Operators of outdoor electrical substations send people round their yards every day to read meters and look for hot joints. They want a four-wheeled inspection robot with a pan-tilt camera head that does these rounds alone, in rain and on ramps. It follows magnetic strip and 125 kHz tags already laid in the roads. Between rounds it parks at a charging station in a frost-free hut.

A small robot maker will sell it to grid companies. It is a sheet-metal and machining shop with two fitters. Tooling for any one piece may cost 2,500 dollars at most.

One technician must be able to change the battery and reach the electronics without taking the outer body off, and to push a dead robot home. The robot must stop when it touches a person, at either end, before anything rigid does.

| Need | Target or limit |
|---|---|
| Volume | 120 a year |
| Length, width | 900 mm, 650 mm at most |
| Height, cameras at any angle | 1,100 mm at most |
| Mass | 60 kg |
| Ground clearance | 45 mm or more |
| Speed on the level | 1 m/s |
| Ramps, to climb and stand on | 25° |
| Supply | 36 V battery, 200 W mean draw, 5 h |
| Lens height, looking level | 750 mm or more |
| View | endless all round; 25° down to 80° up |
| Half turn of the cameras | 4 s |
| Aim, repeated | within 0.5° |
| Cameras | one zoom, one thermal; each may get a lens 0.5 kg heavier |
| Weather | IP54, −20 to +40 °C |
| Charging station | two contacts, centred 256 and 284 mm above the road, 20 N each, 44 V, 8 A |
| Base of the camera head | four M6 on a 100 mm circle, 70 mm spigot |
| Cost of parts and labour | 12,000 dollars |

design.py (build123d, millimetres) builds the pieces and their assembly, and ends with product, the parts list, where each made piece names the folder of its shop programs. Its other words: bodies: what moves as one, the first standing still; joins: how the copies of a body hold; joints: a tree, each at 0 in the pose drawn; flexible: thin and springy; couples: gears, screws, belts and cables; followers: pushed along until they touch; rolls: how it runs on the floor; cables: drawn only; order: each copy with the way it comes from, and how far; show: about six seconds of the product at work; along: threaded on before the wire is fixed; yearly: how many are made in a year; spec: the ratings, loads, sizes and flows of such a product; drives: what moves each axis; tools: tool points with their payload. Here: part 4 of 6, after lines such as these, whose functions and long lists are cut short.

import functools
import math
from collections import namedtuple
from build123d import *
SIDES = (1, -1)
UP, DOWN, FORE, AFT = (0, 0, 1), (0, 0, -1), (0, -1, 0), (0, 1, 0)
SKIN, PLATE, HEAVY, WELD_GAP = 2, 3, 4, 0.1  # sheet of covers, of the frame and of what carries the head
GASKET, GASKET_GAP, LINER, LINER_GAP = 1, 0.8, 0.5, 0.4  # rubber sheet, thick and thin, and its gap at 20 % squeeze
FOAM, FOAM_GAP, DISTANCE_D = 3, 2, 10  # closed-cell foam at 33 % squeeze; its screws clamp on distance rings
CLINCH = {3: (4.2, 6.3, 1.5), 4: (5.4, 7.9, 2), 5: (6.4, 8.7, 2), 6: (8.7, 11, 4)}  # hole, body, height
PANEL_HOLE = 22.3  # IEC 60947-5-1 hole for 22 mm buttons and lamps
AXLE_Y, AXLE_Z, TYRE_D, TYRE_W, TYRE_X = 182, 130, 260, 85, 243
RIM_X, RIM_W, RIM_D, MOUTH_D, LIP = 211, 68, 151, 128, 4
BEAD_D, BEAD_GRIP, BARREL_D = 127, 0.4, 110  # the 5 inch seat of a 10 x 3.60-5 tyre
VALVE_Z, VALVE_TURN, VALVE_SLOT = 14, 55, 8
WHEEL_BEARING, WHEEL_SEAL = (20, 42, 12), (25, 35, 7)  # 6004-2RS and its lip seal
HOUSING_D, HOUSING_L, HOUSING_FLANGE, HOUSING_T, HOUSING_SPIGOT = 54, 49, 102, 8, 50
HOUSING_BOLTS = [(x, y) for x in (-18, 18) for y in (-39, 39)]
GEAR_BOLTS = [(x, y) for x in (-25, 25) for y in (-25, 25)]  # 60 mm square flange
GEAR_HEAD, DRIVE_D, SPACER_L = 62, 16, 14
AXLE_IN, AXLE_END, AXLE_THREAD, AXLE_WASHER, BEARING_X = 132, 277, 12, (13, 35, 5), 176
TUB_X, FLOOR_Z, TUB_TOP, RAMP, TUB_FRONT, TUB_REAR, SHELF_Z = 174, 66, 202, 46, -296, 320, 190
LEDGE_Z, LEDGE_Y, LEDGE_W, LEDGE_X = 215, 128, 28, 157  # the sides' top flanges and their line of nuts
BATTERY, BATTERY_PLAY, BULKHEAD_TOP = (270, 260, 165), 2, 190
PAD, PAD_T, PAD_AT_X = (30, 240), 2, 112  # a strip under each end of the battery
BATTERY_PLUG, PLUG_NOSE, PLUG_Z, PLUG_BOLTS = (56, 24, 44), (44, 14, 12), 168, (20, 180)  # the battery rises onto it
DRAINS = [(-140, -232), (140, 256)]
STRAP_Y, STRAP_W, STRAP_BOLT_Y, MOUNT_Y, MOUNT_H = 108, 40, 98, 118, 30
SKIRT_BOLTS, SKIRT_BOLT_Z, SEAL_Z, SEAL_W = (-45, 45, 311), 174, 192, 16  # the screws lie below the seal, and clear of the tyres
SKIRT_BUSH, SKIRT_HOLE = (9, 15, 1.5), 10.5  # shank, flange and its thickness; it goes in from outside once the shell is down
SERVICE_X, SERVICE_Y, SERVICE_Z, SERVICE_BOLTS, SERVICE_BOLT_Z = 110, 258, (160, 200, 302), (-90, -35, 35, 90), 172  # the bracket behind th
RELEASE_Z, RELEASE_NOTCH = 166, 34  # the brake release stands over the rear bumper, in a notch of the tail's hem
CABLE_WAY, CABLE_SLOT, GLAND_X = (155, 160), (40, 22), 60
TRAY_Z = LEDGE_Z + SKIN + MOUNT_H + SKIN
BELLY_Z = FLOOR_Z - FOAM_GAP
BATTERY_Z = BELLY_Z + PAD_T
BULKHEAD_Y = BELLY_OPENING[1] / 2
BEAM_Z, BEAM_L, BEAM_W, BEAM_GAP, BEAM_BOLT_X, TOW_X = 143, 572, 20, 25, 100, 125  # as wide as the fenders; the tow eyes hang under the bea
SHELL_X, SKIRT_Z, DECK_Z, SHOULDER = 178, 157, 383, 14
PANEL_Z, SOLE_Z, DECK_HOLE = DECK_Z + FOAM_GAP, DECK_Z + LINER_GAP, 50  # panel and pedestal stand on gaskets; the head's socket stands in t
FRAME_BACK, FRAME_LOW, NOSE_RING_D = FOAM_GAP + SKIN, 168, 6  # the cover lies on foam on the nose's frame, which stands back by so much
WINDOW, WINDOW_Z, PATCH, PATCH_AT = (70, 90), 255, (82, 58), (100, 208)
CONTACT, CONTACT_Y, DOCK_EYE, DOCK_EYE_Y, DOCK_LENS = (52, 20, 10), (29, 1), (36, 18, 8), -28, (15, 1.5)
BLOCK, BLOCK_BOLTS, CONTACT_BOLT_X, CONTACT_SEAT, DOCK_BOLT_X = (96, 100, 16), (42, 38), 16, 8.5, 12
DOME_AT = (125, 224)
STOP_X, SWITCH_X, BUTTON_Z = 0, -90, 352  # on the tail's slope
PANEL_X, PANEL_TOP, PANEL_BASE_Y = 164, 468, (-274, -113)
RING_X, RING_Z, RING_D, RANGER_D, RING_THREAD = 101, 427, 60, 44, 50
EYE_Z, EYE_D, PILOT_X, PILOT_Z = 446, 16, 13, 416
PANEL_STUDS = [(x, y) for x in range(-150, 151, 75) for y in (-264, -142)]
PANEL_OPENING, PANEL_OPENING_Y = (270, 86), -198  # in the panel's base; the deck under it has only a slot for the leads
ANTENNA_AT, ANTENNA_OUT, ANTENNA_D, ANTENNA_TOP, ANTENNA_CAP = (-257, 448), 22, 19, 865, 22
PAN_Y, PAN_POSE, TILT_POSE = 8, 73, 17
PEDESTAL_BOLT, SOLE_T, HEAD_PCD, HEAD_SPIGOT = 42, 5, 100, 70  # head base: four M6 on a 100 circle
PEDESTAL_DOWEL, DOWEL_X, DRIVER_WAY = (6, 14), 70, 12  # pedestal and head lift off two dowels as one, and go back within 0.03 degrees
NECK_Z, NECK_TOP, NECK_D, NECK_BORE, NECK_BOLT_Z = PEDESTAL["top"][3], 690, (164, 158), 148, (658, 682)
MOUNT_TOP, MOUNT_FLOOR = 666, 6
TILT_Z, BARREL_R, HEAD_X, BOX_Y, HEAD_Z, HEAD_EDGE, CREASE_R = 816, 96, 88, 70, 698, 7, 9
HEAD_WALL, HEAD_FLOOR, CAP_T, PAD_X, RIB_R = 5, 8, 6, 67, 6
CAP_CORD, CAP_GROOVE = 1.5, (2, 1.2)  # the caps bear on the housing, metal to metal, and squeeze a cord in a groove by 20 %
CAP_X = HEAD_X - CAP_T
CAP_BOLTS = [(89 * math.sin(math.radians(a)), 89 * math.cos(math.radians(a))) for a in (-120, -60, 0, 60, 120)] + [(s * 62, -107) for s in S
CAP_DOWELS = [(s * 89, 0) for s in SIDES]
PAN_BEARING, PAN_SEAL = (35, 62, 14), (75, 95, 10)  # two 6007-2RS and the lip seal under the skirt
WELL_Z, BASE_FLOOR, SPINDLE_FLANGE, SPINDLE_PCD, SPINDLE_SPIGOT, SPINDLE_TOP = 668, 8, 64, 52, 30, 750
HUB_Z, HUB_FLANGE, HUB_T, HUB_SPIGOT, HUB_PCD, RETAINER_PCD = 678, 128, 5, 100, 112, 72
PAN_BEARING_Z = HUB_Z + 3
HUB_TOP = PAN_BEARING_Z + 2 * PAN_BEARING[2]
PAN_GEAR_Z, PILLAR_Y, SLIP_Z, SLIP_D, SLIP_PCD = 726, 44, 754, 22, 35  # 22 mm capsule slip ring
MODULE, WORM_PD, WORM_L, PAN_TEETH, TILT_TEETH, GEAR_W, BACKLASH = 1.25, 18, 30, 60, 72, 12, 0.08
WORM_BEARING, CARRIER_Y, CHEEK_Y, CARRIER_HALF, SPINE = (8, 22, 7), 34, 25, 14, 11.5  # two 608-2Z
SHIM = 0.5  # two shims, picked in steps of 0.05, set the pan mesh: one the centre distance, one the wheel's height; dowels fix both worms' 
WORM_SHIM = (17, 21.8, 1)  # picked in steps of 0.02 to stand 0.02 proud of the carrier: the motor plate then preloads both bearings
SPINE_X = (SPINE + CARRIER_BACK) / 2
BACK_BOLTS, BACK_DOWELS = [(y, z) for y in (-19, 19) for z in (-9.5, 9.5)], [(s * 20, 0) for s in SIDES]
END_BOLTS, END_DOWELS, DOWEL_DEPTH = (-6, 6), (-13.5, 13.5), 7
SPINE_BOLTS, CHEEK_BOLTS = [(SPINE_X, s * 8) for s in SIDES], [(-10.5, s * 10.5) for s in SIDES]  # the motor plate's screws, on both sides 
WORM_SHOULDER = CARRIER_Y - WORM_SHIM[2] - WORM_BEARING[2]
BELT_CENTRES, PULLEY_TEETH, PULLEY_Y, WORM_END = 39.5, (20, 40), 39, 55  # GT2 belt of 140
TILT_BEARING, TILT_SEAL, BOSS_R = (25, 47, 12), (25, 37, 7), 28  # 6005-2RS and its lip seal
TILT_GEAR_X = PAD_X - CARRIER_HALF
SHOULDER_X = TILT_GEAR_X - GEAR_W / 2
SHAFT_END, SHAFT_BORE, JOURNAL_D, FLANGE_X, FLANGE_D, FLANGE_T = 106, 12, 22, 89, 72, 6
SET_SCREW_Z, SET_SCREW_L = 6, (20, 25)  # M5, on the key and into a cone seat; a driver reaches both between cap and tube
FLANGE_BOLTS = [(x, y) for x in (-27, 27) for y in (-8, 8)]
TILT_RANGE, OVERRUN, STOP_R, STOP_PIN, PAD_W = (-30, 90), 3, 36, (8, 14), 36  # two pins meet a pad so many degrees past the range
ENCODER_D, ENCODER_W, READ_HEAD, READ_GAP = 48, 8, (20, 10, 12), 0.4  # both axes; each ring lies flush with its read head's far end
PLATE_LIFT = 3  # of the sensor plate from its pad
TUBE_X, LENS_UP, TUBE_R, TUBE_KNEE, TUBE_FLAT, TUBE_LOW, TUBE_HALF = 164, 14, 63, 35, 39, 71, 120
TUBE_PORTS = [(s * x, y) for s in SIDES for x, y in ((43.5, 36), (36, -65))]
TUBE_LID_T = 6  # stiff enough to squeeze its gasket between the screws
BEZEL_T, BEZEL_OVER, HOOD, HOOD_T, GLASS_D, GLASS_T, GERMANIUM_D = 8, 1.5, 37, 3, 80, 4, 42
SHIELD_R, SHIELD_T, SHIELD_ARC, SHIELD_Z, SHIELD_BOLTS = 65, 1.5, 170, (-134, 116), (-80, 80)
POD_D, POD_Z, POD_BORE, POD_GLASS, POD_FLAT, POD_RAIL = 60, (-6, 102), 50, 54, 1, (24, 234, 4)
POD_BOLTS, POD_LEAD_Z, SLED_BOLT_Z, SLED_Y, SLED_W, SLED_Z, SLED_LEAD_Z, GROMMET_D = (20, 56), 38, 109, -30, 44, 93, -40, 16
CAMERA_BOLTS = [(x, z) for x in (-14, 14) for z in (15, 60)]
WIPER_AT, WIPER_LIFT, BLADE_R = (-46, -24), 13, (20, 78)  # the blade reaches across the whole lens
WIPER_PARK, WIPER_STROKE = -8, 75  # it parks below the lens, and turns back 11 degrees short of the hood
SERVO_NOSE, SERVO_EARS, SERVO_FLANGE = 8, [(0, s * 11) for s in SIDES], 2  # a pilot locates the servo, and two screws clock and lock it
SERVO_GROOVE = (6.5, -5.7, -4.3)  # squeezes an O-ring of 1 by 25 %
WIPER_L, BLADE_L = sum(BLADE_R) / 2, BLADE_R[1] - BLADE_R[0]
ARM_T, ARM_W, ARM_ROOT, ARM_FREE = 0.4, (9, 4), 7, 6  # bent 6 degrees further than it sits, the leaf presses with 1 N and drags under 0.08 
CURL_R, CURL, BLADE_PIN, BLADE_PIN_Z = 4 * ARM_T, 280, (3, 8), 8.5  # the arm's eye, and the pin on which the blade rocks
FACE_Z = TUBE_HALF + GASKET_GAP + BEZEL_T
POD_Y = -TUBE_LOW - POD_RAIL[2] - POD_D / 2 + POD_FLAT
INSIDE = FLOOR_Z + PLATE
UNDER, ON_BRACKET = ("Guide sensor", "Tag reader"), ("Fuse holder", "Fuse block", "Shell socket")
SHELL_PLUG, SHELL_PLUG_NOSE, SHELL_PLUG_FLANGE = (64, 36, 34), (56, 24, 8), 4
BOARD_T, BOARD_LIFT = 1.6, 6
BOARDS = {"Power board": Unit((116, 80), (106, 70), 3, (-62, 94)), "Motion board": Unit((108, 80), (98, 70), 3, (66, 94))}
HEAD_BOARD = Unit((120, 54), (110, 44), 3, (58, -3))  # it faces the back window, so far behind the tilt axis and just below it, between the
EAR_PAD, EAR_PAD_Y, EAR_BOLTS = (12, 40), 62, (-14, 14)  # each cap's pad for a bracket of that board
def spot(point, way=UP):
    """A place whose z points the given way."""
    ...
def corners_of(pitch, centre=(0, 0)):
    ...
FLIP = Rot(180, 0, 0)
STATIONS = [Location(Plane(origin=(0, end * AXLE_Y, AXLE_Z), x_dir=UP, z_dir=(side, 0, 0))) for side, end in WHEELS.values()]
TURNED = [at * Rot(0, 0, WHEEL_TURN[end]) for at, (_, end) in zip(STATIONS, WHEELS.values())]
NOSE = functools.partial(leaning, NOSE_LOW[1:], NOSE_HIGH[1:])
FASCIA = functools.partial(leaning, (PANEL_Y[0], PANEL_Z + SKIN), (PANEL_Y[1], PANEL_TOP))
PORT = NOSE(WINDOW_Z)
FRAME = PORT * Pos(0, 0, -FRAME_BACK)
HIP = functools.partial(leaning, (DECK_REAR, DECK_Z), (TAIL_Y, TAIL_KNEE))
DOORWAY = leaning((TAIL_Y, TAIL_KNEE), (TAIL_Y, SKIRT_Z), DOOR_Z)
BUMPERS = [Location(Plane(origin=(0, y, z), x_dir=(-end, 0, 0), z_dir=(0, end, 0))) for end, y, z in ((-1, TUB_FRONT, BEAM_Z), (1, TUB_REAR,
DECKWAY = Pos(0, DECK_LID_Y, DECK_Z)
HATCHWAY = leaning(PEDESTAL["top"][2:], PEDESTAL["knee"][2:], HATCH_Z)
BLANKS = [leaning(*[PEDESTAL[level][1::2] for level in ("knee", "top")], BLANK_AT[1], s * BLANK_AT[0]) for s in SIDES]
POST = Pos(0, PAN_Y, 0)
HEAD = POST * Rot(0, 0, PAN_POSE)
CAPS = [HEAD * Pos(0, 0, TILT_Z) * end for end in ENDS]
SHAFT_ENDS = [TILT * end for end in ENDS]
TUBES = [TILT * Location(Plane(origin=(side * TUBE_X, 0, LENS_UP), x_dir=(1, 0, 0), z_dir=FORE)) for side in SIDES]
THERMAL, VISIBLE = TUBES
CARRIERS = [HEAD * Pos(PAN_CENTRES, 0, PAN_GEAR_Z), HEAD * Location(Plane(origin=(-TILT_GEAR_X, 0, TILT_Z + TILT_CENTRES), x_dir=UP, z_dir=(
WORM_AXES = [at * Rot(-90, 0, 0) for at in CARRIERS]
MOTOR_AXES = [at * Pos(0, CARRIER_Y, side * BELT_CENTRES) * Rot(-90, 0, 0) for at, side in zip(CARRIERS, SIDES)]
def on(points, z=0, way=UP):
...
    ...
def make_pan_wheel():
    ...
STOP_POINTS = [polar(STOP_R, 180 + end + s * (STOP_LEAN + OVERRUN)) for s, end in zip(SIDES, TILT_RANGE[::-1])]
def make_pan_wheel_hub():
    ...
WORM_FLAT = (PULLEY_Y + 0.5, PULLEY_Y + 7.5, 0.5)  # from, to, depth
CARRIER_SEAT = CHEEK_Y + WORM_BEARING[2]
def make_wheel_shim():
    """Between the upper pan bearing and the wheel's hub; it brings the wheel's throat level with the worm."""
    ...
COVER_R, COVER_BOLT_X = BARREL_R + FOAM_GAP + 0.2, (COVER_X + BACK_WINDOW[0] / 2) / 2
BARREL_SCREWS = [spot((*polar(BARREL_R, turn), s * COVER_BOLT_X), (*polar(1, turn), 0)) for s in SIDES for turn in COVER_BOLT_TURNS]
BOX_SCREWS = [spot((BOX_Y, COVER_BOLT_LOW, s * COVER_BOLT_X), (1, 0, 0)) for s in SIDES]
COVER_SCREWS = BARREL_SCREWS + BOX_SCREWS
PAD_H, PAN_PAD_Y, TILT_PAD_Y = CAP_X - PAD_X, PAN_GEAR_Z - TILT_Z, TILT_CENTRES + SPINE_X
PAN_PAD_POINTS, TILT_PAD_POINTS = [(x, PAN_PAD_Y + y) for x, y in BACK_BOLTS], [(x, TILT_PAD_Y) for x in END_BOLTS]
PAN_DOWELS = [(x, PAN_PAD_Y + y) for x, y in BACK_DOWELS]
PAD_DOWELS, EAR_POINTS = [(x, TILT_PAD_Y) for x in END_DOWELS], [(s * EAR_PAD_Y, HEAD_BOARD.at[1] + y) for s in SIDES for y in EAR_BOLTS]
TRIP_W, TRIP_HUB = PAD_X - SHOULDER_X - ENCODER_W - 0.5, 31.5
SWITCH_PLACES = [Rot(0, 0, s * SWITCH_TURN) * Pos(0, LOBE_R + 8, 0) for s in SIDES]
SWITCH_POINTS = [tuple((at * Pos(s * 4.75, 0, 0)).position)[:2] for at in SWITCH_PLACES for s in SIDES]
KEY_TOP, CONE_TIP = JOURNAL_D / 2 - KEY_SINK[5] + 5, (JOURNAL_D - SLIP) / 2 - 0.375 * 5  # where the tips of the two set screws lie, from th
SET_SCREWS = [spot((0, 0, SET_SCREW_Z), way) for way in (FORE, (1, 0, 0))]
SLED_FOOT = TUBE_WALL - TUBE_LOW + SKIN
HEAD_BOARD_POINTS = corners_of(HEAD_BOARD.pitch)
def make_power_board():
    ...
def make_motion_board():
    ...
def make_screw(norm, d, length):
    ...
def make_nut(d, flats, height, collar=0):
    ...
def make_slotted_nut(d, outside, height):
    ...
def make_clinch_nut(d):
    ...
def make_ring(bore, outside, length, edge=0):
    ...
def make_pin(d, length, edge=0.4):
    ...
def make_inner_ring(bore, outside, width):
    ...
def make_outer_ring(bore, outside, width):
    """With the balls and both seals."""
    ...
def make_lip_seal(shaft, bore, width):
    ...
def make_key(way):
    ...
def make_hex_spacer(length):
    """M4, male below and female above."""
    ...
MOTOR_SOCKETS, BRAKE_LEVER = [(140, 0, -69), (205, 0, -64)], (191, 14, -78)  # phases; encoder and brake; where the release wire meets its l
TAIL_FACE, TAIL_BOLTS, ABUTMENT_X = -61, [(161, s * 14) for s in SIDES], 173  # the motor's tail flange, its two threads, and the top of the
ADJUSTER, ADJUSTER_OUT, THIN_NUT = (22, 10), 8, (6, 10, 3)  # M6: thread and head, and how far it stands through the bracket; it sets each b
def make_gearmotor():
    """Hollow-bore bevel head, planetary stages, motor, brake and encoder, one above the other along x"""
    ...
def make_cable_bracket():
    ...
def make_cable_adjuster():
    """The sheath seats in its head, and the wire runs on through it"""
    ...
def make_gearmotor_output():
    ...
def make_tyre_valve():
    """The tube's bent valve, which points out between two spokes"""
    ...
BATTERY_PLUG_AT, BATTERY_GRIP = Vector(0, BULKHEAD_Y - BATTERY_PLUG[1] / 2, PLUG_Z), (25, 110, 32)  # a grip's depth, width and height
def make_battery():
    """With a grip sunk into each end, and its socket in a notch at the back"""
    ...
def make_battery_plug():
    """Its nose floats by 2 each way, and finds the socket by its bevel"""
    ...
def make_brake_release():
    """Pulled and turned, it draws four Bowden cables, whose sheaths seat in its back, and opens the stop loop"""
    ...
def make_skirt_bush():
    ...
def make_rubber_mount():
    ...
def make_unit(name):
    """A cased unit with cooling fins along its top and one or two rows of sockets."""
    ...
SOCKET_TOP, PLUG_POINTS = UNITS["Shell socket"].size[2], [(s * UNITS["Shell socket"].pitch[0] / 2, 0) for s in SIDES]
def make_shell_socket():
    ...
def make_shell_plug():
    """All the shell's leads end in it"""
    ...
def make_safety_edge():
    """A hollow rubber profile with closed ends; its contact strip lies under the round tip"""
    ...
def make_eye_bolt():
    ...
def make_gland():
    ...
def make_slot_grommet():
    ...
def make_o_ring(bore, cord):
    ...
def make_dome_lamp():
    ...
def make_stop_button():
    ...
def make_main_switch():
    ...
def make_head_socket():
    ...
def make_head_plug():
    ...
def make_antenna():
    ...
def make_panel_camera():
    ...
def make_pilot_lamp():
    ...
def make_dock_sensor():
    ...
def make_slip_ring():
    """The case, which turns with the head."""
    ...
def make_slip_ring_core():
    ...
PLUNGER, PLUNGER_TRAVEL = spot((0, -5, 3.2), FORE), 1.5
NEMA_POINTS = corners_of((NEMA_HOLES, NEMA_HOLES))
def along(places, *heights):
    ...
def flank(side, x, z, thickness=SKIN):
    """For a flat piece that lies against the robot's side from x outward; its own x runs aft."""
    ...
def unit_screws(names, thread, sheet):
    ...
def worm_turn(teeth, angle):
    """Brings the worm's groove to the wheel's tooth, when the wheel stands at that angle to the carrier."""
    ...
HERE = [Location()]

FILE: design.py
BEAMS = along(BUMPERS, BEAM_GAP + BEAM_W / 2)
MOTORS = along(STATIONS, TUB_X - PLATE)
ABUTMENTS = [at * spot((ABUTMENT_X, *BRAKE_LEVER[1:]), (1, 0, 0)) for at in MOTORS]
BULKHEADS = [Location(Plane(origin=(0, s * BULKHEAD_Y, INSIDE), x_dir=(-s, 0, 0), z_dir=(0, s, 0))) for s in SIDES]
VALVE = Rot(0, 0, VALVE_TURN) * Location(Plane(origin=(BARREL_D / 2, 0, RIM_X + VALVE_Z), x_dir=UP, z_dir=(-1, 0, 0)))
BLOCK_FACE = PORT * Pos(0, 0, -SKIN - GASKET_GAP)
RELEASE_HOLE, PLUG_SEAT = Pos(0, TUB_REAR, RELEASE_Z) * Rot(-90, 0, 0), unit_places("Shell socket")[0] * Pos(0, 0, SOCKET_TOP)
HEAD_SOCKET_Z = DECK_Z - SKIN
BUTTON_HOLES = [spot((*DOME_AT, DECK_Z)), HIP(BUTTON_Z, STOP_X), HIP(BUTTON_Z, SWITCH_X)]
RING_HOLES = [FASCIA(RING_Z, s * RING_X) for s in SIDES]
MAST_HOLE = Location(Plane(origin=(-PANEL_X, *ANTENNA_AT), x_dir=UP, z_dir=(-1, 0, 0)))
BUTTONS, RINGS, (MAST, EYE) = (along(places, GASKET_GAP) for places in (BUTTON_HOLES, RING_HOLES, [MAST_HOLE, FASCIA(EYE_Z)]))
BOARD_POINTS = [p for board in BOARDS.values() for p in corners_of(board.pitch, board.at)]
WORMS = [WORM_AXES[0] * worm_turn(PAN_TEETH, -PAN_POSE), WORM_AXES[1] * worm_turn(TILT_TEETH, TILT_POSE)]
HEAD_BOARD_AT = HEAD * Location(Plane(origin=(0, HEAD_BOARD.at[0], TILT_Z + HEAD_BOARD.at[1]), x_dir=(-1, 0, 0), z_dir=AFT))
BOARD_BRACKETS = [HEAD_BOARD_AT * Rot(0, 0, turn) for turn in (180, 0)]
SHAFT = SHAFT_ENDS[0] * Rot(0, 0, -90)
TRIP = SHAFT_ENDS[0] * Pos(0, 0, PAD_X - TRIP_W) * Rot(0, 0, sum(TILT_RANGE) / 2)
SENSORS = CAPS[0] * Pos(0, 0, PAD_X - PLATE_LIFT - SKIN)
READER_LIFT = PAD_X - PLATE_LIFT - SKIN - READ_HEAD[2] - SHOULDER_X  # brings the tilt read head over its ring, as the pan one is
READERS = [*[HEAD * Pos(0, s * READER_POINTS[0][1], SLIP_Z) * FLIP for s in SIDES], SENSORS * Pos(0, READER_POINTS[0][1], -READER_LIFT) * FLIP]
SWITCHES = [SENSORS * at * Rot(0, 180, 0) for at in SWITCH_PLACES]
LID_Z = -TUBE_HALF - GASKET_GAP - TUBE_LID_T
RAILS = [at * Pos(0, -TUBE_LOW - POD_RAIL[2], 0) * Rot(-90, 0, 0) for at in TUBES]
PODS = [at * Pos(0, POD_Y, 0) for at in TUBES]
SERVO_SEAT = VISIBLE * Pos(*WIPER_AT, FACE_Z)
WIPER = SERVO_SEAT * Rot(0, 0, WIPER_PARK)
BLADE = WIPER * Pos(WIPER_L, 0, 0)

PLACES = {
    # Tub
    "Tub": HERE,
    "Tub front": HERE,
    "Tub rear": HERE,
    "Cross member": BULKHEADS,
    "Housing nut": [at * Pos(*p, TUB_X - PLATE) * FLIP for at in STATIONS for p in HOUSING_BOLTS],
    "Ledge nut": on(BRIDGE_POINTS + STRAP_POINTS + MOUNT_POINTS, LEDGE_Z - PLATE, DOWN),
    "Skirt nut": [spot((s * (TUB_X - PLATE), y, SKIRT_BOLT_Z), (-s, 0, 0)) for s, y in SKIRT_POINTS],
    "Bumper nut": [at * p for at in BUMPERS for p in on(BEAM_POINTS, -PLATE, DOWN)],
    "Belly nut": on(BELLY_POINTS, INSIDE),
    "Skirt gasket": [Pos(s * TUB_X, (TUB_FRONT + TUB_REAR) / 2, SEAL_Z) * Rot(0, 0, -90 * s) for s in SIDES],
    "Skirt distance ring": [spot((s * TUB_X, y, SKIRT_BOLT_Z), (s, 0, 0)) for s, y in SKIRT_POINTS],
    "Tail seal": [Pos(0, TUB_REAR, SEAL_Z)],
    "Nose seal": [Pos(0, 0, SHELF_Z - 2 * FOAM)],
    "Slot grommet": [at * Pos(s * CABLE_WAY[0], CABLE_WAY[1] - INSIDE, 0) for at in BULKHEADS for s in SIDES],
    "Floor bush": on(UNDER_LEADS.values(), FLOOR_Z),
    "Drain valve": on(DRAINS, INSIDE, DOWN) + on([(0, 0)], BELLY_Z, DOWN),
    "Bumper gland": [at * Pos(GLAND_X, 0, 0) for at in BUMPERS],
    "Gland nut": [at * Pos(GLAND_X, 0, -PLATE) * FLIP for at in BUMPERS],
    "Bumper spacer": [at * p for at in BUMPERS for p in on(BEAM_POINTS)],
    "Bumper beam": BEAMS,
    "Bumper screw": [at * p for at in BEAMS for p in on(BEAM_POINTS, BEAM_W / 2 - 7)],
    "Safety edge": along(BEAMS, BEAM_W / 2),
    "Tow eye": [at * Pos(s * TOW_X, -BEAM_W / 2, 0) * Rot(90, 0, 0) for at in BEAMS for s in SIDES],
    "Release seal": [RELEASE_HOLE],
    "Brake release": along([RELEASE_HOLE], GASKET_GAP),
    "Release nut": [RELEASE_HOLE * Pos(0, 0, -PLATE) * FLIP],
    # Drives
    "Wheel housing": along(STATIONS, TUB_X),
    "Housing screw": [at * Pos(*p, TUB_X + HOUSING_T) for at in STATIONS for p in HOUSING_BOLTS],
    "Wheel bearing outer ring": along(STATIONS, BEARING_X, OUTER_BEARING_X),
    "Wheel bearing inner ring": along(STATIONS, BEARING_X, OUTER_BEARING_X),
    "Wheel seal": along(STATIONS, TUB_X + HOUSING_L - WHEEL_SEAL[2]),
    "Axle": TURNED,
    "Axle spacer": along(TURNED, OUTER_BEARING_X - SPACER_L),
    "Hub spacer": along(TURNED, HUB_X[0] - SPACER_L),
    "Drive key": [at * key_place(DRIVE_KEY) for at in TURNED],
    "Rim key": [at * key_place(RIM_KEY) for at in TURNED],
    "Gearmotor": MOTORS,
    "Gearmotor output": along(TURNED, TUB_X - PLATE - 45),
    "Gearmotor screw": [at * Pos(*p, TUB_X + HOUSING_T) for at in STATIONS for p in GEAR_BOLTS],
    "Cable bracket": MOTORS,
    "Cable bracket screw": [at * p for at in MOTORS for p in on(TAIL_BOLTS, TAIL_FACE - SKIN, DOWN)],
    "Cable adjuster": along(ABUTMENTS, ADJUSTER_OUT),
    "Adjuster nut": along(ABUTMENTS, -SKIN - THIN_NUT[2], 0),
    "Rim": along(TURNED, RIM_X),
    "Rim ring": along(TURNED, RIM_X - LIP),
    "Rim screw": [at * p for at in TURNED for p in on(RIM_POINTS, RIM_X - LIP, DOWN)],
    "Tyre": along(TURNED, TYRE_X),
    "Inner tube": along(TURNED, TYRE_X),
    "Tyre valve": [at * VALVE for at in TURNED],
    "Axle washer": along(TURNED, HUB_X[1]),
    "Axle nut": along(TURNED, HUB_X[1] + AXLE_WASHER[2]),
    # Supply and electronics
    "Belly plate": [Pos(0, 0, BELLY_Z - PLATE)],
    "Belly gasket": [Pos(0, 0, BELLY_Z)],
    "Belly distance ring": on(BELLY_POINTS, BELLY_Z),
    "Belly screw": on(BELLY_POINTS, BELLY_Z - PLATE, DOWN),
    "Battery pad": [Pos(s * PAD_AT_X, 0, BELLY_Z) for s in SIDES],
    "Battery": [Pos(0, 0, BATTERY_Z)],
    "Battery plug": [Pos(BATTERY_PLUG_AT)],
    "Battery strap": [Pos(0, STRAP_Y, 0), Rot(0, 0, 180) * Pos(0, STRAP_Y, 0)],
    "Battery plug screw": [spot((s * PLUG_BOLTS[0], BULKHEAD_Y + SKIN, PLUG_BOLTS[1]), AFT) for s in SIDES],
    "Strap pad": [Pos(0, s * STRAP_Y, BATTERY_Z + BATTERY[2]) for s in SIDES],
    "Strap screw": on(STRAP_POINTS, LEDGE_Z + SKIN),
    "Rubber mount": on(MOUNT_POINTS, LEDGE_Z + SKIN),
    "Tray": [Pos(0, 0, TRAY_Z - SKIN)],
    "Tray screw": on(MOUNT_POINTS, TRAY_Z),
    "Motor driver": unit_places("Motor driver"),
    "Contactor": unit_places("Contactor"),
    "Precharge resistor": unit_places("Precharge resistor"),
    "Service bracket": HERE,
    "Service nut": [spot((x, TUB_REAR - PLATE - SKIN, SERVICE_BOLT_Z), FORE) for x in SERVICE_BOLTS],
    "Service bracket screw": [spot((x, TUB_REAR, SERVICE_BOLT_Z), AFT) for x in SERVICE_BOLTS],
    "Fuse holder": unit_places("Fuse holder"),
    "Fuse block": unit_places("Fuse block"),
    "Shell socket": unit_places("Shell socket"),
    "Service screw": unit_screws(ON_BRACKET, 4, SKIN),
    "Guide sensor": unit_places("Guide sensor"),
    "Tag reader": unit_places("Tag reader"),
    "Computer": unit_places("Computer"),
    "Network switch": unit_places("Network switch"),
    "Radio": unit_places("Radio"),
    "Converter 12 V": unit_places("Converter 12 V"),
    "Converter 24 V": unit_places("Converter 24 V"),
    "Floor screw": unit_screws(ON_FLOOR, 4, PLATE),
    "Sensor screw": unit_screws(UNDER, 3, PLATE),
    "Computer screw": unit_screws(ON_TRAY, 4, SKIN),
    "Unit screw": unit_screws(ON_TRAY, 3, SKIN),
    "Board standoff": on(BOARD_POINTS, TRAY_Z - SKIN),
    "Power board": on([BOARDS["Power board"].at], TRAY_Z + BOARD_LIFT),
    "Motion board": on([BOARDS["Motion board"].at], TRAY_Z + BOARD_LIFT),
    "Board screw": on(BOARD_POINTS, TRAY_Z + BOARD_LIFT + BOARD_T),
    "Bridge": HERE,
    "Bridge nut": on(PEDESTAL_POINTS, DECK_Z - SKIN - HEAVY, DOWN),
    "Pedestal dowel": on(DOWEL_POINTS, DECK_Z - SKIN - HEAVY),
    "Bridge screw": on(BRIDGE_POINTS, LEDGE_Z + HEAVY),
    # Shell
    "Shell": HERE,
    "Nose": HERE,
    "Nose lug": on(LUG_POINTS, SHELF_Z + PLATE),
    "Lug nut": on(LUG_POINTS, SHELF_Z + 2 * PLATE),
    "Lug screw": on(LUG_POINTS, SHELF_Z, DOWN),
    "Nose nut": [FRAME * p for p in on(NOSE_POINTS, -SKIN, DOWN)],
    "Nose gasket": [FRAME],
    "Nose distance ring": [FRAME * p for p in on(NOSE_POINTS)],
    "Nose cover": HERE,
    "Nose screw": [PORT * p for p in on(NOSE_POINTS)],
    "Tail": HERE,
    "Shell plug": [PLUG_SEAT],
    "Shell plug screw": [PLUG_SEAT * p for p in on(PLUG_POINTS, SHELL_PLUG_FLANGE)],
    "Door nut": [DOORWAY * p for p in on(DOOR_POINTS, -SKIN, DOWN)],
    "Door gasket": [DOORWAY],
    "Door distance ring": [DOORWAY * p for p in on(DOOR_POINTS)],
    "Door": along([DOORWAY], FOAM_GAP),
    "Door screw": [DOORWAY * p for p in on(DOOR_POINTS, FOAM_GAP + SKIN)],
    "Deck lid nut": [DECKWAY * p for p in on(DECK_LID_POINTS, -SKIN, DOWN)],
    "Deck lid gasket": [DECKWAY],
    "Deck lid distance ring": [DECKWAY * p for p in on(DECK_LID_POINTS)],
    "Deck lid": along([DECKWAY], FOAM_GAP),
    "Deck lid screw": [DECKWAY * p for p in on(DECK_LID_POINTS, FOAM_GAP + SKIN)],
    "Skirt screw": [spot((s * (SHELL_X + SKIRT_BUSH[2]), y, SKIRT_BOLT_Z), (s, 0, 0)) for s, y in SKIRT_POINTS],
    "Fender left": HERE,
    "Fender right": HERE,
    "Fender rail": [flank(s, SHELL_X + FOAM_GAP, 0) for s in SIDES],
    "Fender gasket": [flank(s, SHELL_X, 0, FOAM) for s in SIDES],
    "Fender distance ring": [spot((s * SHELL_X, *p), (s, 0, 0)) for s in SIDES for p in FENDER_POINTS],
    "Fender nut": [spot((s * (SHELL_X + FOAM_GAP + SKIN), *p), (s, 0, 0)) for s in SIDES for p in FENDER_POINTS],
    "Fender screw": [spot((s * (SHELL_X - SKIN), *p), (-s, 0, 0)) for s in SIDES for p in FENDER_POINTS],
    "Rating plate": [NOSE(PATCH_AT[1], PATCH_AT[0])],
    "Port gasket": [BLOCK_FACE],
    "Charging block": [BLOCK_FACE],
    "Charging contact": [BLOCK_FACE * Pos(0, y, -CONTACT_SEAT) for y in CONTACT_Y],
    "Contact screw": [BLOCK_FACE * p for p in on(CONTACT_POINTS, -BLOCK[2], DOWN)],
    "Dock sensor": [BLOCK_FACE * Pos(0, DOCK_EYE_Y, 1 - DOCK_EYE[2])],
    "Dock screw": [BLOCK_FACE * Pos(0, DOCK_EYE_Y, 0) * p for p in on(DOCK_POINTS, -BLOCK[2], DOWN)],
    "Block stud": [PORT * p for p in on(BLOCK_POINTS, 0, DOWN)],
    "Block nut": [BLOCK_FACE * p for p in on(BLOCK_POINTS, -BLOCK[2], DOWN)],
    "Button seal": BUTTON_HOLES,
    "Status lamp": [BUTTONS[0]],
    "Stop button": [BUTTONS[1]],
    "Main switch": [BUTTONS[2]],
    "Button nut": [at * Pos(0, 0, -SKIN) * FLIP for at in BUTTON_HOLES],
    # Sensor panel
    "Panel": HERE,
    "Cheek left": HERE,
    "Cheek right": HERE,
    "Panel gasket": [Pos(0, 0, DECK_Z)],
    "Panel distance ring": on(PANEL_STUDS, DECK_Z),
    "Deck grommet": [Pos(0, PANEL_OPENING_Y, DECK_Z - SKIN) * Rot(0, 0, 90)],
    "Panel base": [Pos(0, 0, PANEL_Z)],
    "Panel stud": on(PANEL_STUDS, PANEL_Z + SKIN, DOWN),
    "Panel nut": on(PANEL_STUDS, DECK_Z - SKIN, DOWN),
    "Bezel seal": RING_HOLES,
    "Ranger bezel": RINGS,
    "Bezel nut": [at * Pos(0, 0, -SKIN) * FLIP for at in RING_HOLES],
    "Ranger": along(RINGS, -RING_L),
    "Panel seal": [FASCIA(EYE_Z), MAST_HOLE],
    "Panel camera": [EYE],
    "Camera nut": [FASCIA(EYE_Z) * Pos(0, 0, -SKIN) * FLIP],
    "Pilot lamp": [FASCIA(PILOT_Z, s * PILOT_X) * Pos(0, 0, -SKIN - 1) for s in SIDES],
    "Antenna": [MAST],
    "Antenna nut": [MAST_HOLE * Pos(0, 0, -HEAVY) * FLIP],
    # Pedestal
    "Pedestal front": HERE,
    "Pedestal left": HERE,
    "Pedestal back": HERE,
    "Pedestal right": HERE,
    "Pedestal top": HERE,
    "Pedestal base": HERE,
    "Pedestal gasket": [Pos(0, 0, DECK_Z)],
    "Pedestal screw": on(PEDESTAL_POINTS, SOLE_Z + SOLE_T),
    "Mount nut": [POST * p for p in on(HEAD_POINTS, NECK_Z - HEAVY, DOWN)],
    "Blanking nut": [at * Pos(0, 0, -SKIN) * FLIP for at in BLANKS],
    "Blanking screw": BLANKS,
    "Hatch nut": [HATCHWAY * p for p in on(HATCH_POINTS, -SKIN, DOWN)],
    "Hatch gasket": [HATCHWAY],
    "Hatch distance ring": [HATCHWAY * p for p in on(HATCH_POINTS)],
    "Hatch": along([HATCHWAY], FOAM_GAP),
    "Hatch screw": [HATCHWAY * p for p in on(HATCH_POINTS, FOAM_GAP + SKIN)],
    "Head socket": along([POST], HEAD_SOCKET_Z),
    "Socket nut": [POST * Pos(0, 0, HEAD_SOCKET_Z - HEAVY) * FLIP],
    "Head plug": along([POST], HEAD_SOCKET_Z + 4),
    "Head mount": along([POST], NECK_Z),
    "Mount screw": [POST * p for p in on(HEAD_POINTS, NECK_Z + MOUNT_FLOOR)],
    "Neck": along([POST], NECK_Z),
    "Neck screw": [POST * Pos(0, 0, NECK_Z) * at for at in NECK_SCREWS],
    # Pan joint
    "Pan base": along([POST], WELL_Z),
    "Neck O-ring": along([POST], WELL_Z + sum(NECK_GROOVE[1:]) / 2),

    "Pan seal": along([POST], NECK_TOP - PAN_SEAL[2]),
    "Pan spindle": [POST],
    "Spindle screw": [POST * p for p in on(SPINDLE_POINTS, WELL_Z - BASE_FLOOR, DOWN)],
    "Pan bearing inner ring": along([POST], PAN_BEARING_Z, PAN_BEARING_Z + PAN_BEARING[2]),
    "Pan bearing outer ring": along([POST], PAN_BEARING_Z, PAN_BEARING_Z + PAN_BEARING[2]),
    "Pan key": [POST * key_place(PAN_KEY)],
    "Wheel shim": along([POST], HUB_TOP),
    "Pan wheel hub": along([POST], PAN_GEAR_Z),
    "Pan wheel": along([POST], PAN_GEAR_Z),
    "Pan locknut": along([POST], PAN_NUT_Z),
    "Pan encoder ring": along([POST], PAN_ENCODER_Z),
    "Pan hub": along([HEAD], HEAD_Z),
    "Hub screw": [HEAD * p for p in on(HUB_POINTS, HEAD_Z - HUB_T, DOWN)],
    "Bearing retainer": along([HEAD], HUB_TOP),
    "Retainer screw": [HEAD * p for p in on(RETAINER_POINTS, HUB_TOP + SKIN)],
    "Pillar": [HEAD * Pos(*p, HUB_TOP) for p in PILLAR_POINTS],
    "Slip ring plate": along([HEAD], SLIP_Z),
    "Pillar screw": [HEAD * p for p in on(PILLAR_POINTS, SLIP_Z + SKIN)],
    "Slip ring": along([HEAD], SLIP_Z + SKIN),
    "Slip ring core": along([POST], SLIP_Z + SKIN),
    "Slip ring sleeve": along([POST], SLIP_Z + SKIN - 41),
    "Lead grip": along([POST], WELL_Z - 6),
    "Slip ring nut": [HEAD * p for p in on(SLIP_POINTS, SLIP_Z, DOWN)],
    "Slip ring screw": [HEAD * p for p in on(SLIP_POINTS, SLIP_Z + SKIN + 4)],
    "Read head": [READERS[0], READERS[2]],
    "Home sensor": [READERS[1]],
    "Reader screw": [at * p for at in READERS[:2] for p in on([(x, 0) for x, _ in READER_POINTS], -SKIN, DOWN)],
    # Head housing and worm drives
    "Head housing": along([HEAD], TILT_Z),
    "Cap dowel": [at * p for at in CAPS for p in on(CAP_DOWELS, CAP_X - 6)],
    "Cap gasket": along(CAPS, CAP_X + CAP_GROOVE[1] / 2),
    "Side cap": along(CAPS, CAP_X),
    "Cap screw": [at * p for at in CAPS for p in on(CAP_BOLTS, HEAD_X)],
    "Back gasket": CAPS[:1],
    "Back distance ring": [CAPS[0] * at for at in COVER_SCREWS],
    "Back cover": CAPS[:1],
    "Back screw": [CAPS[0] * at for at in along(BARREL_SCREWS, COVER_R + SKIN - BARREL_R) + along(BOX_SCREWS, FOAM_GAP + SKIN)],
    "Carrier shim": [CAPS[0] * Pos(0, PAN_PAD_Y, PAD_X - SHIM)],
    "Pan carrier dowel": [CAPS[0] * p for p in on(PAN_DOWELS, PAD_X + DOWEL_DEPTH, DOWN)],
    "Worm carrier": CARRIERS,
    "Pan carrier screw": [CARRIERS[0] * spot((SPINE, *p), (-1, 0, 0)) for p in BACK_BOLTS],
    "Tilt carrier screw": [CARRIERS[1] * spot((SPINE_X, y, -CARRIER_HALF), DOWN) for y in END_BOLTS],
    "Carrier dowel": [CAPS[1] * p for p in on(PAD_DOWELS, PAD_X + DOWEL_DEPTH, DOWN)],
    "Worm bearing outer ring": along(WORM_AXES, -CARRIER_SEAT, WORM_SHOULDER),
    "Worm bearing inner ring": along(WORM_AXES, -CARRIER_SEAT, WORM_SHOULDER),
    "Worm": WORMS,
    "Worm shim": along(WORM_AXES, CARRIER_Y - WORM_SHIM[2]),
    "Motor plate": [WORM_AXES[0] * Pos(0, 0, CARRIER_Y), WORM_AXES[1] * Pos(0, 0, CARRIER_Y + PLATE) * FLIP],
    "Plate screw": [at * p for at in WORM_AXES for p in on(SPINE_BOLTS + CHEEK_BOLTS, CARRIER_Y + PLATE)],
    "Stepper": MOTOR_AXES,
    "Stepper rotor": MOTOR_AXES,
    "Stepper screw": [at * p for at in MOTOR_AXES for p in on(NEMA_POINTS, PLATE)],
    "Motor pulley": along(MOTOR_AXES, PULLEY_Y - CARRIER_Y),
    "Worm pulley": along(WORMS, PULLEY_Y),
    "Motor set screw": [at * spot((8, 0, PULLEY_Y - CARRIER_Y + 3.5), (1, 0, 0)) for at in MOTOR_AXES],
    "Worm set screw": [at * spot((WORM_BEARING[0] / 2 - WORM_FLAT[2] + 6, 0, PULLEY_Y + 3.5), (1, 0, 0)) for at in WORMS],
    "Belt": along([WORM_AXES[0], WORM_AXES[1] * Rot(0, 0, 180)], PULLEY_Y + 8.5),
    "Board bracket": BOARD_BRACKETS,
    "Board bracket screw": [at * spot((PAD_X - SKIN, up, EAR_PAD_Y - HEAD_BOARD.at[0]), (-1, 0, 0)) for at in BOARD_BRACKETS for up in EAR_BOLTS],
    "Board spacer": [at * p for at in BOARD_BRACKETS for p in on(HEAD_BOARD_POINTS[:2], -BOARD_LIFT - SKIN)],
    "Head board": [HEAD_BOARD_AT],
    "Head board screw": [HEAD_BOARD_AT * p for p in on(HEAD_BOARD_POINTS, BOARD_T)],
    # Tilt joint
    "Tilt bearing outer ring": along(CAPS, PAD_X),
    "Tilt bearing inner ring": along(CAPS, PAD_X),
    "Tilt seal": along(CAPS, HEAD_X - TILT_SEAL[2]),
    "Tilt shaft": [SHAFT],
    "Tilt key": [SHAFT * key_place(TILT_KEY)],
    "Tilt wheel hub": along([SHAFT], -TILT_GEAR_X),
    "Tilt wheel": along([SHAFT], -TILT_GEAR_X),
    "Stop pin": [SHAFT * p for p in on(STOP_POINTS, -TILT_GEAR_X - GEAR_W / 2, DOWN)],
    "Tilt encoder ring": along([SHAFT], SHOULDER_X),
    "Trip ring": [TRIP],
    "Trip set screw": [TRIP * spot((0, -TILT_BEARING[0] / 2 - 8, TRIP_W / 4), FORE)],
    "Sensor plate": [SENSORS],
    "Plate spacer": [SENSORS * p for p in on(TILT_PAD_POINTS, SKIN)],
    "Sensor plate screw": [SENSORS * p for p in on(TILT_PAD_POINTS, 0, DOWN)],
    "Plate dowel": [CAPS[0] * p for p in on(PAD_DOWELS, PAD_X + DOWEL_DEPTH, DOWN)],
    "Reader spacer": [SENSORS * p for p in on(READER_POINTS, 0, DOWN)],
    "Tilt reader screw": [SENSORS * p for p in on(READER_POINTS, SKIN)],
    "Switch plunger": [at * PLUNGER for at in SWITCHES],
    "Limit switch": SWITCHES,
    "Switch screw": [SENSORS * p for p in on(SWITCH_POINTS, -6.4, DOWN)],
    "Flange key": [SHAFT * key_place(way) for way in FLANGE_KEYS],
    "Tilt flange": along(SHAFT_ENDS, FLANGE_X),
    "Flange screw": [at * p for at in SHAFT_ENDS for p in on(FLANGE_BOLTS, FLANGE_X, DOWN)],
    "Key set screw": [at * SET_SCREWS[0] * Pos(0, 0, KEY_TOP + SET_SCREW_L[0]) for at in along(SHAFT_ENDS, FLANGE_X)],
    "Flange set screw": [at * SET_SCREWS[1] * Pos(0, 0, CONE_TIP + SET_SCREW_L[1]) for at in along(SHAFT_ENDS, FLANGE_X)],
    "Shaft bush": along(SHAFT_ENDS, SHAFT_END - 10),
    # Camera tubes
    "Camera tube": [THERMAL * Rot(0, 180, 0), VISIBLE],
    "Sunshield": TUBES,
    "Shield screw": [at * spot((0, SHIELD_R + SHIELD_T, z), AFT) for at in TUBES for z in SHIELD_BOLTS],
    "Tube gasket": along(TUBES, TUBE_HALF, -TUBE_HALF - GASKET),
    "Tube lid": along(TUBES, LID_Z),
    "Lid screw": [at * p for at in TUBES for p in on(TUBE_PORTS, LID_Z, DOWN)],
    "Thermal bezel": along([THERMAL], FACE_Z),
    "Camera bezel": along([VISIBLE], FACE_Z),
    "Bezel screw": [at * p for at in TUBES for p in on(TUBE_PORTS, FACE_Z)],
    "Window": along([VISIBLE], FACE_Z - GLASS_T),
    "Window ring": along([THERMAL], FACE_Z - GLASS_T),
    "Germanium window": along([THERMAL], FACE_Z - GLASS_T + 1.5),
    "Camera sled": TUBES,
    "Sled nut": [at * spot((0, SLED_FOOT, s * SLED_BOLT_Z), AFT) for at in TUBES for s in SIDES],
    "Grommet": [at * spot((0, SLED_Y, SLED_LEAD_Z), AFT) for at in TUBES],
    "Thermal imager": [THERMAL],
    "Zoom camera": [VISIBLE],
    "Camera screw": [at * spot((x, SLED_Y - SKIN, z), FORE) for at in TUBES for x, z in CAMERA_BOLTS],
    "Pod rail": RAILS,
    "Rail screw": [at * p for at in RAILS for p in on([(0, s * SLED_BOLT_Z) for s in SIDES], 0, DOWN)],
    "Pod": PODS,
    "Pod screw": [at * Pos(0, -z, POD_RAIL[2]) for at in RAILS for z in POD_BOLTS],
    "Cable bush": [at * Pos(0, -POD_LEAD_Z, -4.5) for at in RAILS],
    "Microphone": along(PODS[:1], POD_Z[1] - 4),
    "Lamp": along(PODS[1:], POD_Z[1] - 4.5),
    "Lamp glass": along(PODS[1:], POD_Z[1] - 4),
    "Wiper servo": [SERVO_SEAT],
    "Servo O-ring": along([SERVO_SEAT], sum(SERVO_GROOVE[1:]) / 2),
    "Servo screw": [SERVO_SEAT * p for p in on(SERVO_EARS, -BEZEL_T - SERVO_FLANGE, DOWN)],
    "Wiper shaft": [WIPER],
    "Wiper arm": along([WIPER], WIPER_LIFT),
    "Blade holder": [BLADE],
    "Blade pin": [BLADE * spot((0, -BLADE_PIN[1] / 2, BLADE_PIN_Z), AFT)],
    "Wiper blade": [BLADE],
    "Wiper nut": along([WIPER], WIPER_LIFT + ARM_T),
}


def copies(name, shape):
    return [at * shape for at in PLACES[name]]


if __name__ == "__main__":
    assembly = Compound(children=[
        *copies("Tub", make_tub()),  # Tub
        *copies("Tub front", make_tub_front()),  # Tub front
        *copies("Tub rear", make_tub_rear()),  # Tub rear
        *copies("Cross member", make_cross_member()),  # Cross member
        *copies("Housing nut", make_clinch_nut(6)),  # Housing nut
        *copies("Ledge nut", make_clinch_nut(5)),  # Ledge nut
        *copies("Skirt nut", make_clinch_nut(5)),  # Skirt nut
        *copies("Bumper nut", make_clinch_nut(6)),  # Bumper nut
        *copies("Belly nut", make_clinch_nut(5)),  # Belly nut
        *copies("Skirt gasket", make_skirt_gasket()),  # Skirt gasket
        *copies("Skirt distance ring", make_skirt_bush()),  # Skirt distance ring
        *copies("Tail seal", make_tail_seal()),  # Tail seal
        *copies("Nose seal", make_nose_seal()),  # Nose seal
        *copies("Slot grommet", make_slot_grommet()),  # Slot grommet
        *copies("Floor bush", make_ring(4, 10.4, 8, 0.5)),  # Floor bush
        *copies("Drain valve", make_ring(3, 10.4, 8, 0.5)),  # Drain valve
        *copies("Bumper gland", make_gland()),  # Bumper gland
        *copies("Gland nut", make_nut(12, 15, 4)),  # Gland nut
        *copies("Bumper spacer", make_bumper_spacer()),  # Bumper spacer
        *copies("Bumper beam", make_bumper_beam()),  # Bumper beam
        *copies("Bumper screw", make_screw("ISO4762", 6, 50)),  # Bumper screw
        *copies("Safety edge", make_safety_edge()),  # Safety edge
        *copies("Tow eye", make_eye_bolt()),  # Tow eye
        *copies("Release seal", make_ring(PANEL_HOLE, 30, GASKET)),  # Release seal
        *copies("Brake release", make_brake_release()),  # Brake release
        *copies("Release nut", make_nut(22, 27, 5)),  # Release nut
        *copies("Wheel housing", make_wheel_housing()),  # Wheel housing
        *copies("Housing screw", make_screw("ISO4762", 6, 16)),  # Housing screw
        *copies("Wheel bearing outer ring", make_outer_ring(*WHEEL_BEARING)),  # Wheel bearing outer ring
        *copies("Wheel bearing inner ring", make_inner_ring(*WHEEL_BEARING)),  # Wheel bearing inner ring
        *copies("Wheel seal", make_lip_seal(*WHEEL_SEAL)),  # Wheel seal
        *copies("Axle", make_axle()),  # Axle
        *copies("Axle spacer", make_axle_spacer()),  # Axle spacer
        *copies("Hub spacer", make_hub_spacer()),  # Hub spacer
        *copies("Drive key", make_key(DRIVE_KEY)),  # Drive key
        *copies("Rim key", make_key(RIM_KEY)),  # Rim key
        *copies("Gearmotor", make_gearmotor()),  # Gearmotor
        *copies("Gearmotor output", make_gearmotor_output()),  # Gearmotor output
        *copies("Gearmotor screw", make_screw("ISO4762", 5, 20)),  # Gearmotor screw
        *copies("Cable bracket", make_cable_bracket()),  # Cable bracket
        *copies("Cable bracket screw", make_screw("ISO7380", 4, 8)),  # Cable bracket screw
        *copies("Cable adjuster", make_cable_adjuster()),  # Cable adjuster
        *copies("Adjuster nut", make_nut(*THIN_NUT)),  # Adjuster nut
        *copies("Rim", make_rim()),  # Rim
        *copies("Rim ring", make_rim_ring()),  # Rim ring
        *copies("Rim screw", make_screw("ISO4762", 4, 16)),  # Rim screw
        *copies("Tyre", make_tyre()),  # Tyre
        *copies("Inner tube", make_inner_tube()),  # Inner tube
        *copies("Tyre valve", make_tyre_valve()),  # Tyre valve
        *copies("Axle washer", make_ring(*AXLE_WASHER)),  # Axle washer
        *copies("Axle nut", make_nut(AXLE_THREAD, 19, 12)),  # Axle nut
        *copies("Belly plate", make_belly_plate()),  # Belly plate
        *copies("Belly gasket", make_belly_gasket()),  # Belly gasket
        *copies("Belly distance ring", make_ring(5.3, DISTANCE_D, FOAM_GAP)),  # Belly distance ring
        *copies("Belly screw", make_screw("ISO7380", 5, 12)),  # Belly screw
        *copies("Battery pad", make_battery_pad()),  # Battery pad
        *copies("Battery", make_battery()),  # Battery
        *copies("Battery plug", make_battery_plug()),  # Battery plug
        *copies("Battery strap", make_battery_strap()),  # Battery strap
        *copies("Battery plug screw", make_screw("ISO7380", 4, 10)),  # Battery plug screw
        *copies("Strap pad", make_strap_pad()),  # Strap pad
        *copies("Strap screw", make_screw("ISO4762", 5, 10)),  # Strap screw
        *copies("Rubber mount", make_rubber_mount()),  # Rubber mount
        *copies("Tray", make_tray()),  # Tray
        *copies("Tray screw", make_screw("ISO7380", 5, 8)),  # Tray screw
        *copies("Motor driver", make_unit("Motor driver")),  # Motor driver
        *copies("Contactor", make_unit("Contactor")),  # Contactor
        *copies("Precharge resistor", make_unit("Precharge resistor")),  # Precharge resistor
        *copies("Service bracket", make_service_bracket()),  # Service bracket
        *copies("Service nut", make_clinch_nut(5)),  # Service nut
        *copies("Service bracket screw", make_screw("ISO7380", 5, 10)),  # Service bracket screw
        *copies("Fuse holder", make_unit("Fuse holder")),  # Fuse holder
        *copies("Fuse block", make_unit("Fuse block")),  # Fuse block
        *copies("Shell socket", make_shell_socket()),  # Shell socket
        *copies("Service screw", make_screw("ISO7380", 4, 10)),  # Service screw
        *copies("Guide sensor", make_unit("Guide sensor")),  # Guide sensor
        *copies("Tag reader", make_unit("Tag reader")),  # Tag reader
        *copies("Computer", make_unit("Computer")),  # Computer
        *copies("Network switch", make_unit("Network switch")),  # Network switch
        *copies("Radio", make_unit("Radio")),  # Radio
        *copies("Converter 12 V", make_unit("Converter 12 V")),  # Converter 12 V
        *copies("Converter 24 V", make_unit("Converter 24 V")),  # Converter 24 V
        *copies("Floor screw", make_screw("ISO7380", 4, 10)),  # Floor screw
        *copies("Sensor screw", make_screw("ISO7380", 3, 10)),  # Sensor screw
        *copies("Computer screw", make_screw("ISO7380", 4, 10)),  # Computer screw
        *copies("Unit screw", make_screw("ISO7380", 3, 8)),  # Unit screw
        *copies("Board standoff", make_ring(3, CLINCH[3][0], SKIN + BOARD_LIFT)),  # Board standoff
        *copies("Power board", make_power_board()),  # Power board
        *copies("Motion board", make_motion_board()),  # Motion board
        *copies("Board screw", make_screw("ISO7380", 3, 6)),  # Board screw
        *copies("Bridge", make_bridge()),  # Bridge
        *copies("Bridge nut", make_clinch_nut(6)),  # Bridge nut
        *copies("Pedestal dowel", make_pin(*PEDESTAL_DOWEL, 0.6)),  # Pedestal dowel
        *copies("Bridge screw", make_screw("ISO4762", 5, 12)),  # Bridge screw
        *copies("Shell", make_shell()),  # Shell
        *copies("Nose", make_nose()),  # Nose
        *copies("Nose lug", make_nose_lug()),  # Nose lug
        *copies("Lug nut", make_clinch_nut(5)),  # Lug nut
        *copies("Lug screw", make_screw("ISO7380", 5, 12)),  # Lug screw
        *copies("Nose nut", make_clinch_nut(3)),  # Nose nut
        *copies("Nose gasket", make_nose_gasket()),  # Nose gasket
        *copies("Nose distance ring", make_ring(3.2, NOSE_RING_D, FOAM_GAP)),  # Nose distance ring
        *copies("Nose cover", make_nose_cover()),  # Nose cover
        *copies("Nose screw", make_screw("ISO7380", 3, 8)),  # Nose screw
        *copies("Tail", make_tail()),  # Tail
        *copies("Shell plug", make_shell_plug()),  # Shell plug
        *copies("Shell plug screw", make_screw("ISO7380", 4, 10)),  # Shell plug screw
        *copies("Door nut", make_clinch_nut(4)),  # Door nut
        *copies("Door gasket", make_door_gasket()),  # Door gasket
        *copies("Door distance ring", make_ring(5.3, DISTANCE_D, FOAM_GAP)),  # Door distance ring
        *copies("Door", make_door()),  # Door
        *copies("Door screw", make_screw("ISO7380", 4, 10)),  # Door screw
        *copies("Deck lid nut", make_clinch_nut(4)),  # Deck lid nut
        *copies("Deck lid gasket", make_deck_lid_gasket()),  # Deck lid gasket
        *copies("Deck lid distance ring", make_ring(5.3, DISTANCE_D, FOAM_GAP)),  # Deck lid distance ring
        *copies("Deck lid", make_deck_lid()),  # Deck lid
        *copies("Deck lid screw", make_screw("ISO7380", 4, 10)),  # Deck lid screw
        *copies("Skirt screw", make_screw("ISO7380", 5, 12)),  # Skirt screw
        *copies("Fender left", make_fender_left()),  # Fender left
        *copies("Fender right", make_fender_right()),  # Fender right
        *copies("Fender rail", make_fender_rail()),  # Fender rail
        *copies("Fender gasket", make_fender_gasket()),  # Fender gasket
        *copies("Fender distance ring", make_ring(5.3, DISTANCE_D, FOAM_GAP)),  # Fender distance ring
        *copies("Fender nut", make_clinch_nut(4)),  # Fender nut
        *copies("Fender screw", make_screw("ISO7380", 4, 10)),  # Fender screw
        *copies("Rating plate", make_rating_plate()),  # Rating plate
        *copies("Port gasket", make_port_gasket()),  # Port gasket
        *copies("Charging block", make_charging_block()),  # Charging block
        *copies("Charging contact", make_charging_contact()),  # Charging contact
        *copies("Contact screw", make_screw("ISO4762", 4, 12)),  # Contact screw
        *copies("Dock sensor", make_dock_sensor()),  # Dock sensor
        *copies("Dock screw", make_screw("ISO7380", 3, 14)),  # Dock screw
        *copies("Block stud", make_pin(3, 25, 0.2)),  # Block stud
        *copies("Block nut", make_nut(3, 5.5, 2.4, 1.6)),  # Block nut
        *copies("Button seal", make_ring(PANEL_HOLE, 30, GASKET)),  # Button seal
        *copies("Status lamp", make_dome_lamp()),  # Status lamp
        *copies("Stop button", make_stop_button()),  # Stop button
        *copies("Main switch", make_main_switch()),  # Main switch
        *copies("Button nut", make_nut(22, 27, 5)),  # Button nut
        *copies("Panel", make_panel()),  # Panel
        *copies("Cheek left", make_cheek_left()),  # Cheek left
        *copies("Cheek right", make_cheek_right()),  # Cheek right
        *copies("Panel gasket", make_panel_gasket()),  # Panel gasket
        *copies("Panel distance ring", make_ring(5.3, DISTANCE_D, FOAM_GAP)),  # Panel distance ring
        *copies("Deck grommet", make_slot_grommet()),  # Deck grommet
        *copies("Panel base", make_panel_base()),  # Panel base
        *copies("Panel stud", make_pin(4, 12)),  # Panel stud
        *copies("Panel nut", make_nut(4, 7, 3.2, 1.8)),  # Panel nut
        *copies("Bezel seal", make_ring(RING_THREAD + 0.3, RING_D, GASKET)),  # Bezel seal
        *copies("Ranger bezel", make_ranger_bezel()),  # Ranger bezel
        *copies("Bezel nut", make_slotted_nut(RING_THREAD, 60, 7)),  # Bezel nut
        *copies("Ranger", make_pin(RANGER_D - 0.1, RING_L + 1)),  # Ranger
        *copies("Panel seal", make_ring(12.2, EYE_D, GASKET)),  # Panel seal
        *copies("Panel camera", make_panel_camera()),  # Panel camera
        *copies("Camera nut", make_nut(12, 15, 4)),  # Camera nut
        *copies("Pilot lamp", make_pilot_lamp()),  # Pilot lamp
        *copies("Antenna", make_antenna()),  # Antenna
        *copies("Antenna nut", make_nut(12, 15, 4)),  # Antenna nut
        *copies("Pedestal front", make_pedestal_front()),  # Pedestal front
        *copies("Pedestal left", make_pedestal_left()),  # Pedestal left
        *copies("Pedestal back", make_pedestal_back()),  # Pedestal back
        *copies("Pedestal right", make_pedestal_right()),  # Pedestal right
        *copies("Pedestal top", make_pedestal_top()),  # Pedestal top
        *copies("Pedestal base", make_pedestal_base()),  # Pedestal base
        *copies("Pedestal gasket", make_pedestal_gasket()),  # Pedestal gasket
        *copies("Pedestal screw", make_screw("ISO4762", 6, 20)),  # Pedestal screw
        *copies("Mount nut", make_clinch_nut(6)),  # Mount nut
        *copies("Blanking nut", make_clinch_nut(3)),  # Blanking nut
        *copies("Blanking screw", make_screw("ISO7380", 3, 6)),  # Blanking screw
        *copies("Hatch nut", make_clinch_nut(4)),  # Hatch nut
        *copies("Hatch gasket", make_hatch_gasket()),  # Hatch gasket
        *copies("Hatch distance ring", make_ring(5.3, DISTANCE_D, FOAM_GAP)),  # Hatch distance ring
        *copies("Hatch", make_hatch()),  # Hatch
        *copies("Hatch screw", make_screw("ISO7380", 4, 10)),  # Hatch screw
        *copies("Head socket", make_head_socket()),  # Head socket
        *copies("Socket nut", make_nut(22, 27, 5)),  # Socket nut
        *copies("Head plug", make_head_plug()),  # Head plug
        *copies("Head mount", make_head_mount()),  # Head mount
        *copies("Mount screw", make_screw("ISO4762", 6, 16)),  # Mount screw
        *copies("Neck", make_neck()),  # Neck
        *copies("Neck screw", make_screw("ISO10642", 4, 16)),  # Neck screw
        *copies("Pan base", make_pan_base()),  # Pan base
        *copies("Neck O-ring", make_o_ring(NECK_GROOVE[0], 2)),  # Neck O-ring
        *copies("Pan seal", make_lip_seal(*PAN_SEAL)),  # Pan seal
        *copies("Pan spindle", make_pan_spindle()),  # Pan spindle
        *copies("Spindle screw", make_screw("ISO4762", 5, 16)),  # Spindle screw
        *copies("Pan bearing inner ring", make_inner_ring(*PAN_BEARING)),  # Pan bearing inner ring
        *copies("Pan bearing outer ring", make_outer_ring(*PAN_BEARING)),  # Pan bearing outer ring
        *copies("Pan key", make_key(PAN_KEY)),  # Pan key
        *copies("Wheel shim", make_wheel_shim()),  # Wheel shim
        *copies("Pan wheel hub", make_pan_wheel_hub()),  # Pan wheel hub
        *copies("Pan wheel", make_pan_wheel()),  # Pan wheel
        *copies("Pan locknut", make_slotted_nut(35, 52, 9)),  # Pan locknut

        *copies("Pan encoder ring", make_ring(PAN_ENCODER_D, ENCODER_D, ENCODER_W, 0.3)),  # Pan encoder ring
        *copies("Pan hub", make_pan_hub()),  # Pan hub
        *copies("Hub screw", make_screw("ISO10642", 5, 12)),  # Hub screw
        *copies("Bearing retainer", make_bearing_retainer()),  # Bearing retainer
        *copies("Retainer screw", make_screw("ISO7380", 3, 8)),  # Retainer screw
        *copies("Pillar", make_hex_spacer(SLIP_Z - HUB_TOP)),  # Pillar
        *copies("Slip ring plate", make_slip_ring_plate()),  # Slip ring plate
        *copies("Pillar screw", make_screw("ISO7380", 4, 8)),  # Pillar screw
        *copies("Slip ring", make_slip_ring()),  # Slip ring
        *copies("Slip ring core", make_slip_ring_core()),  # Slip ring core
        *copies("Slip ring sleeve", make_ring(7.7, 16.4, 8, 0.5)),  # Slip ring sleeve
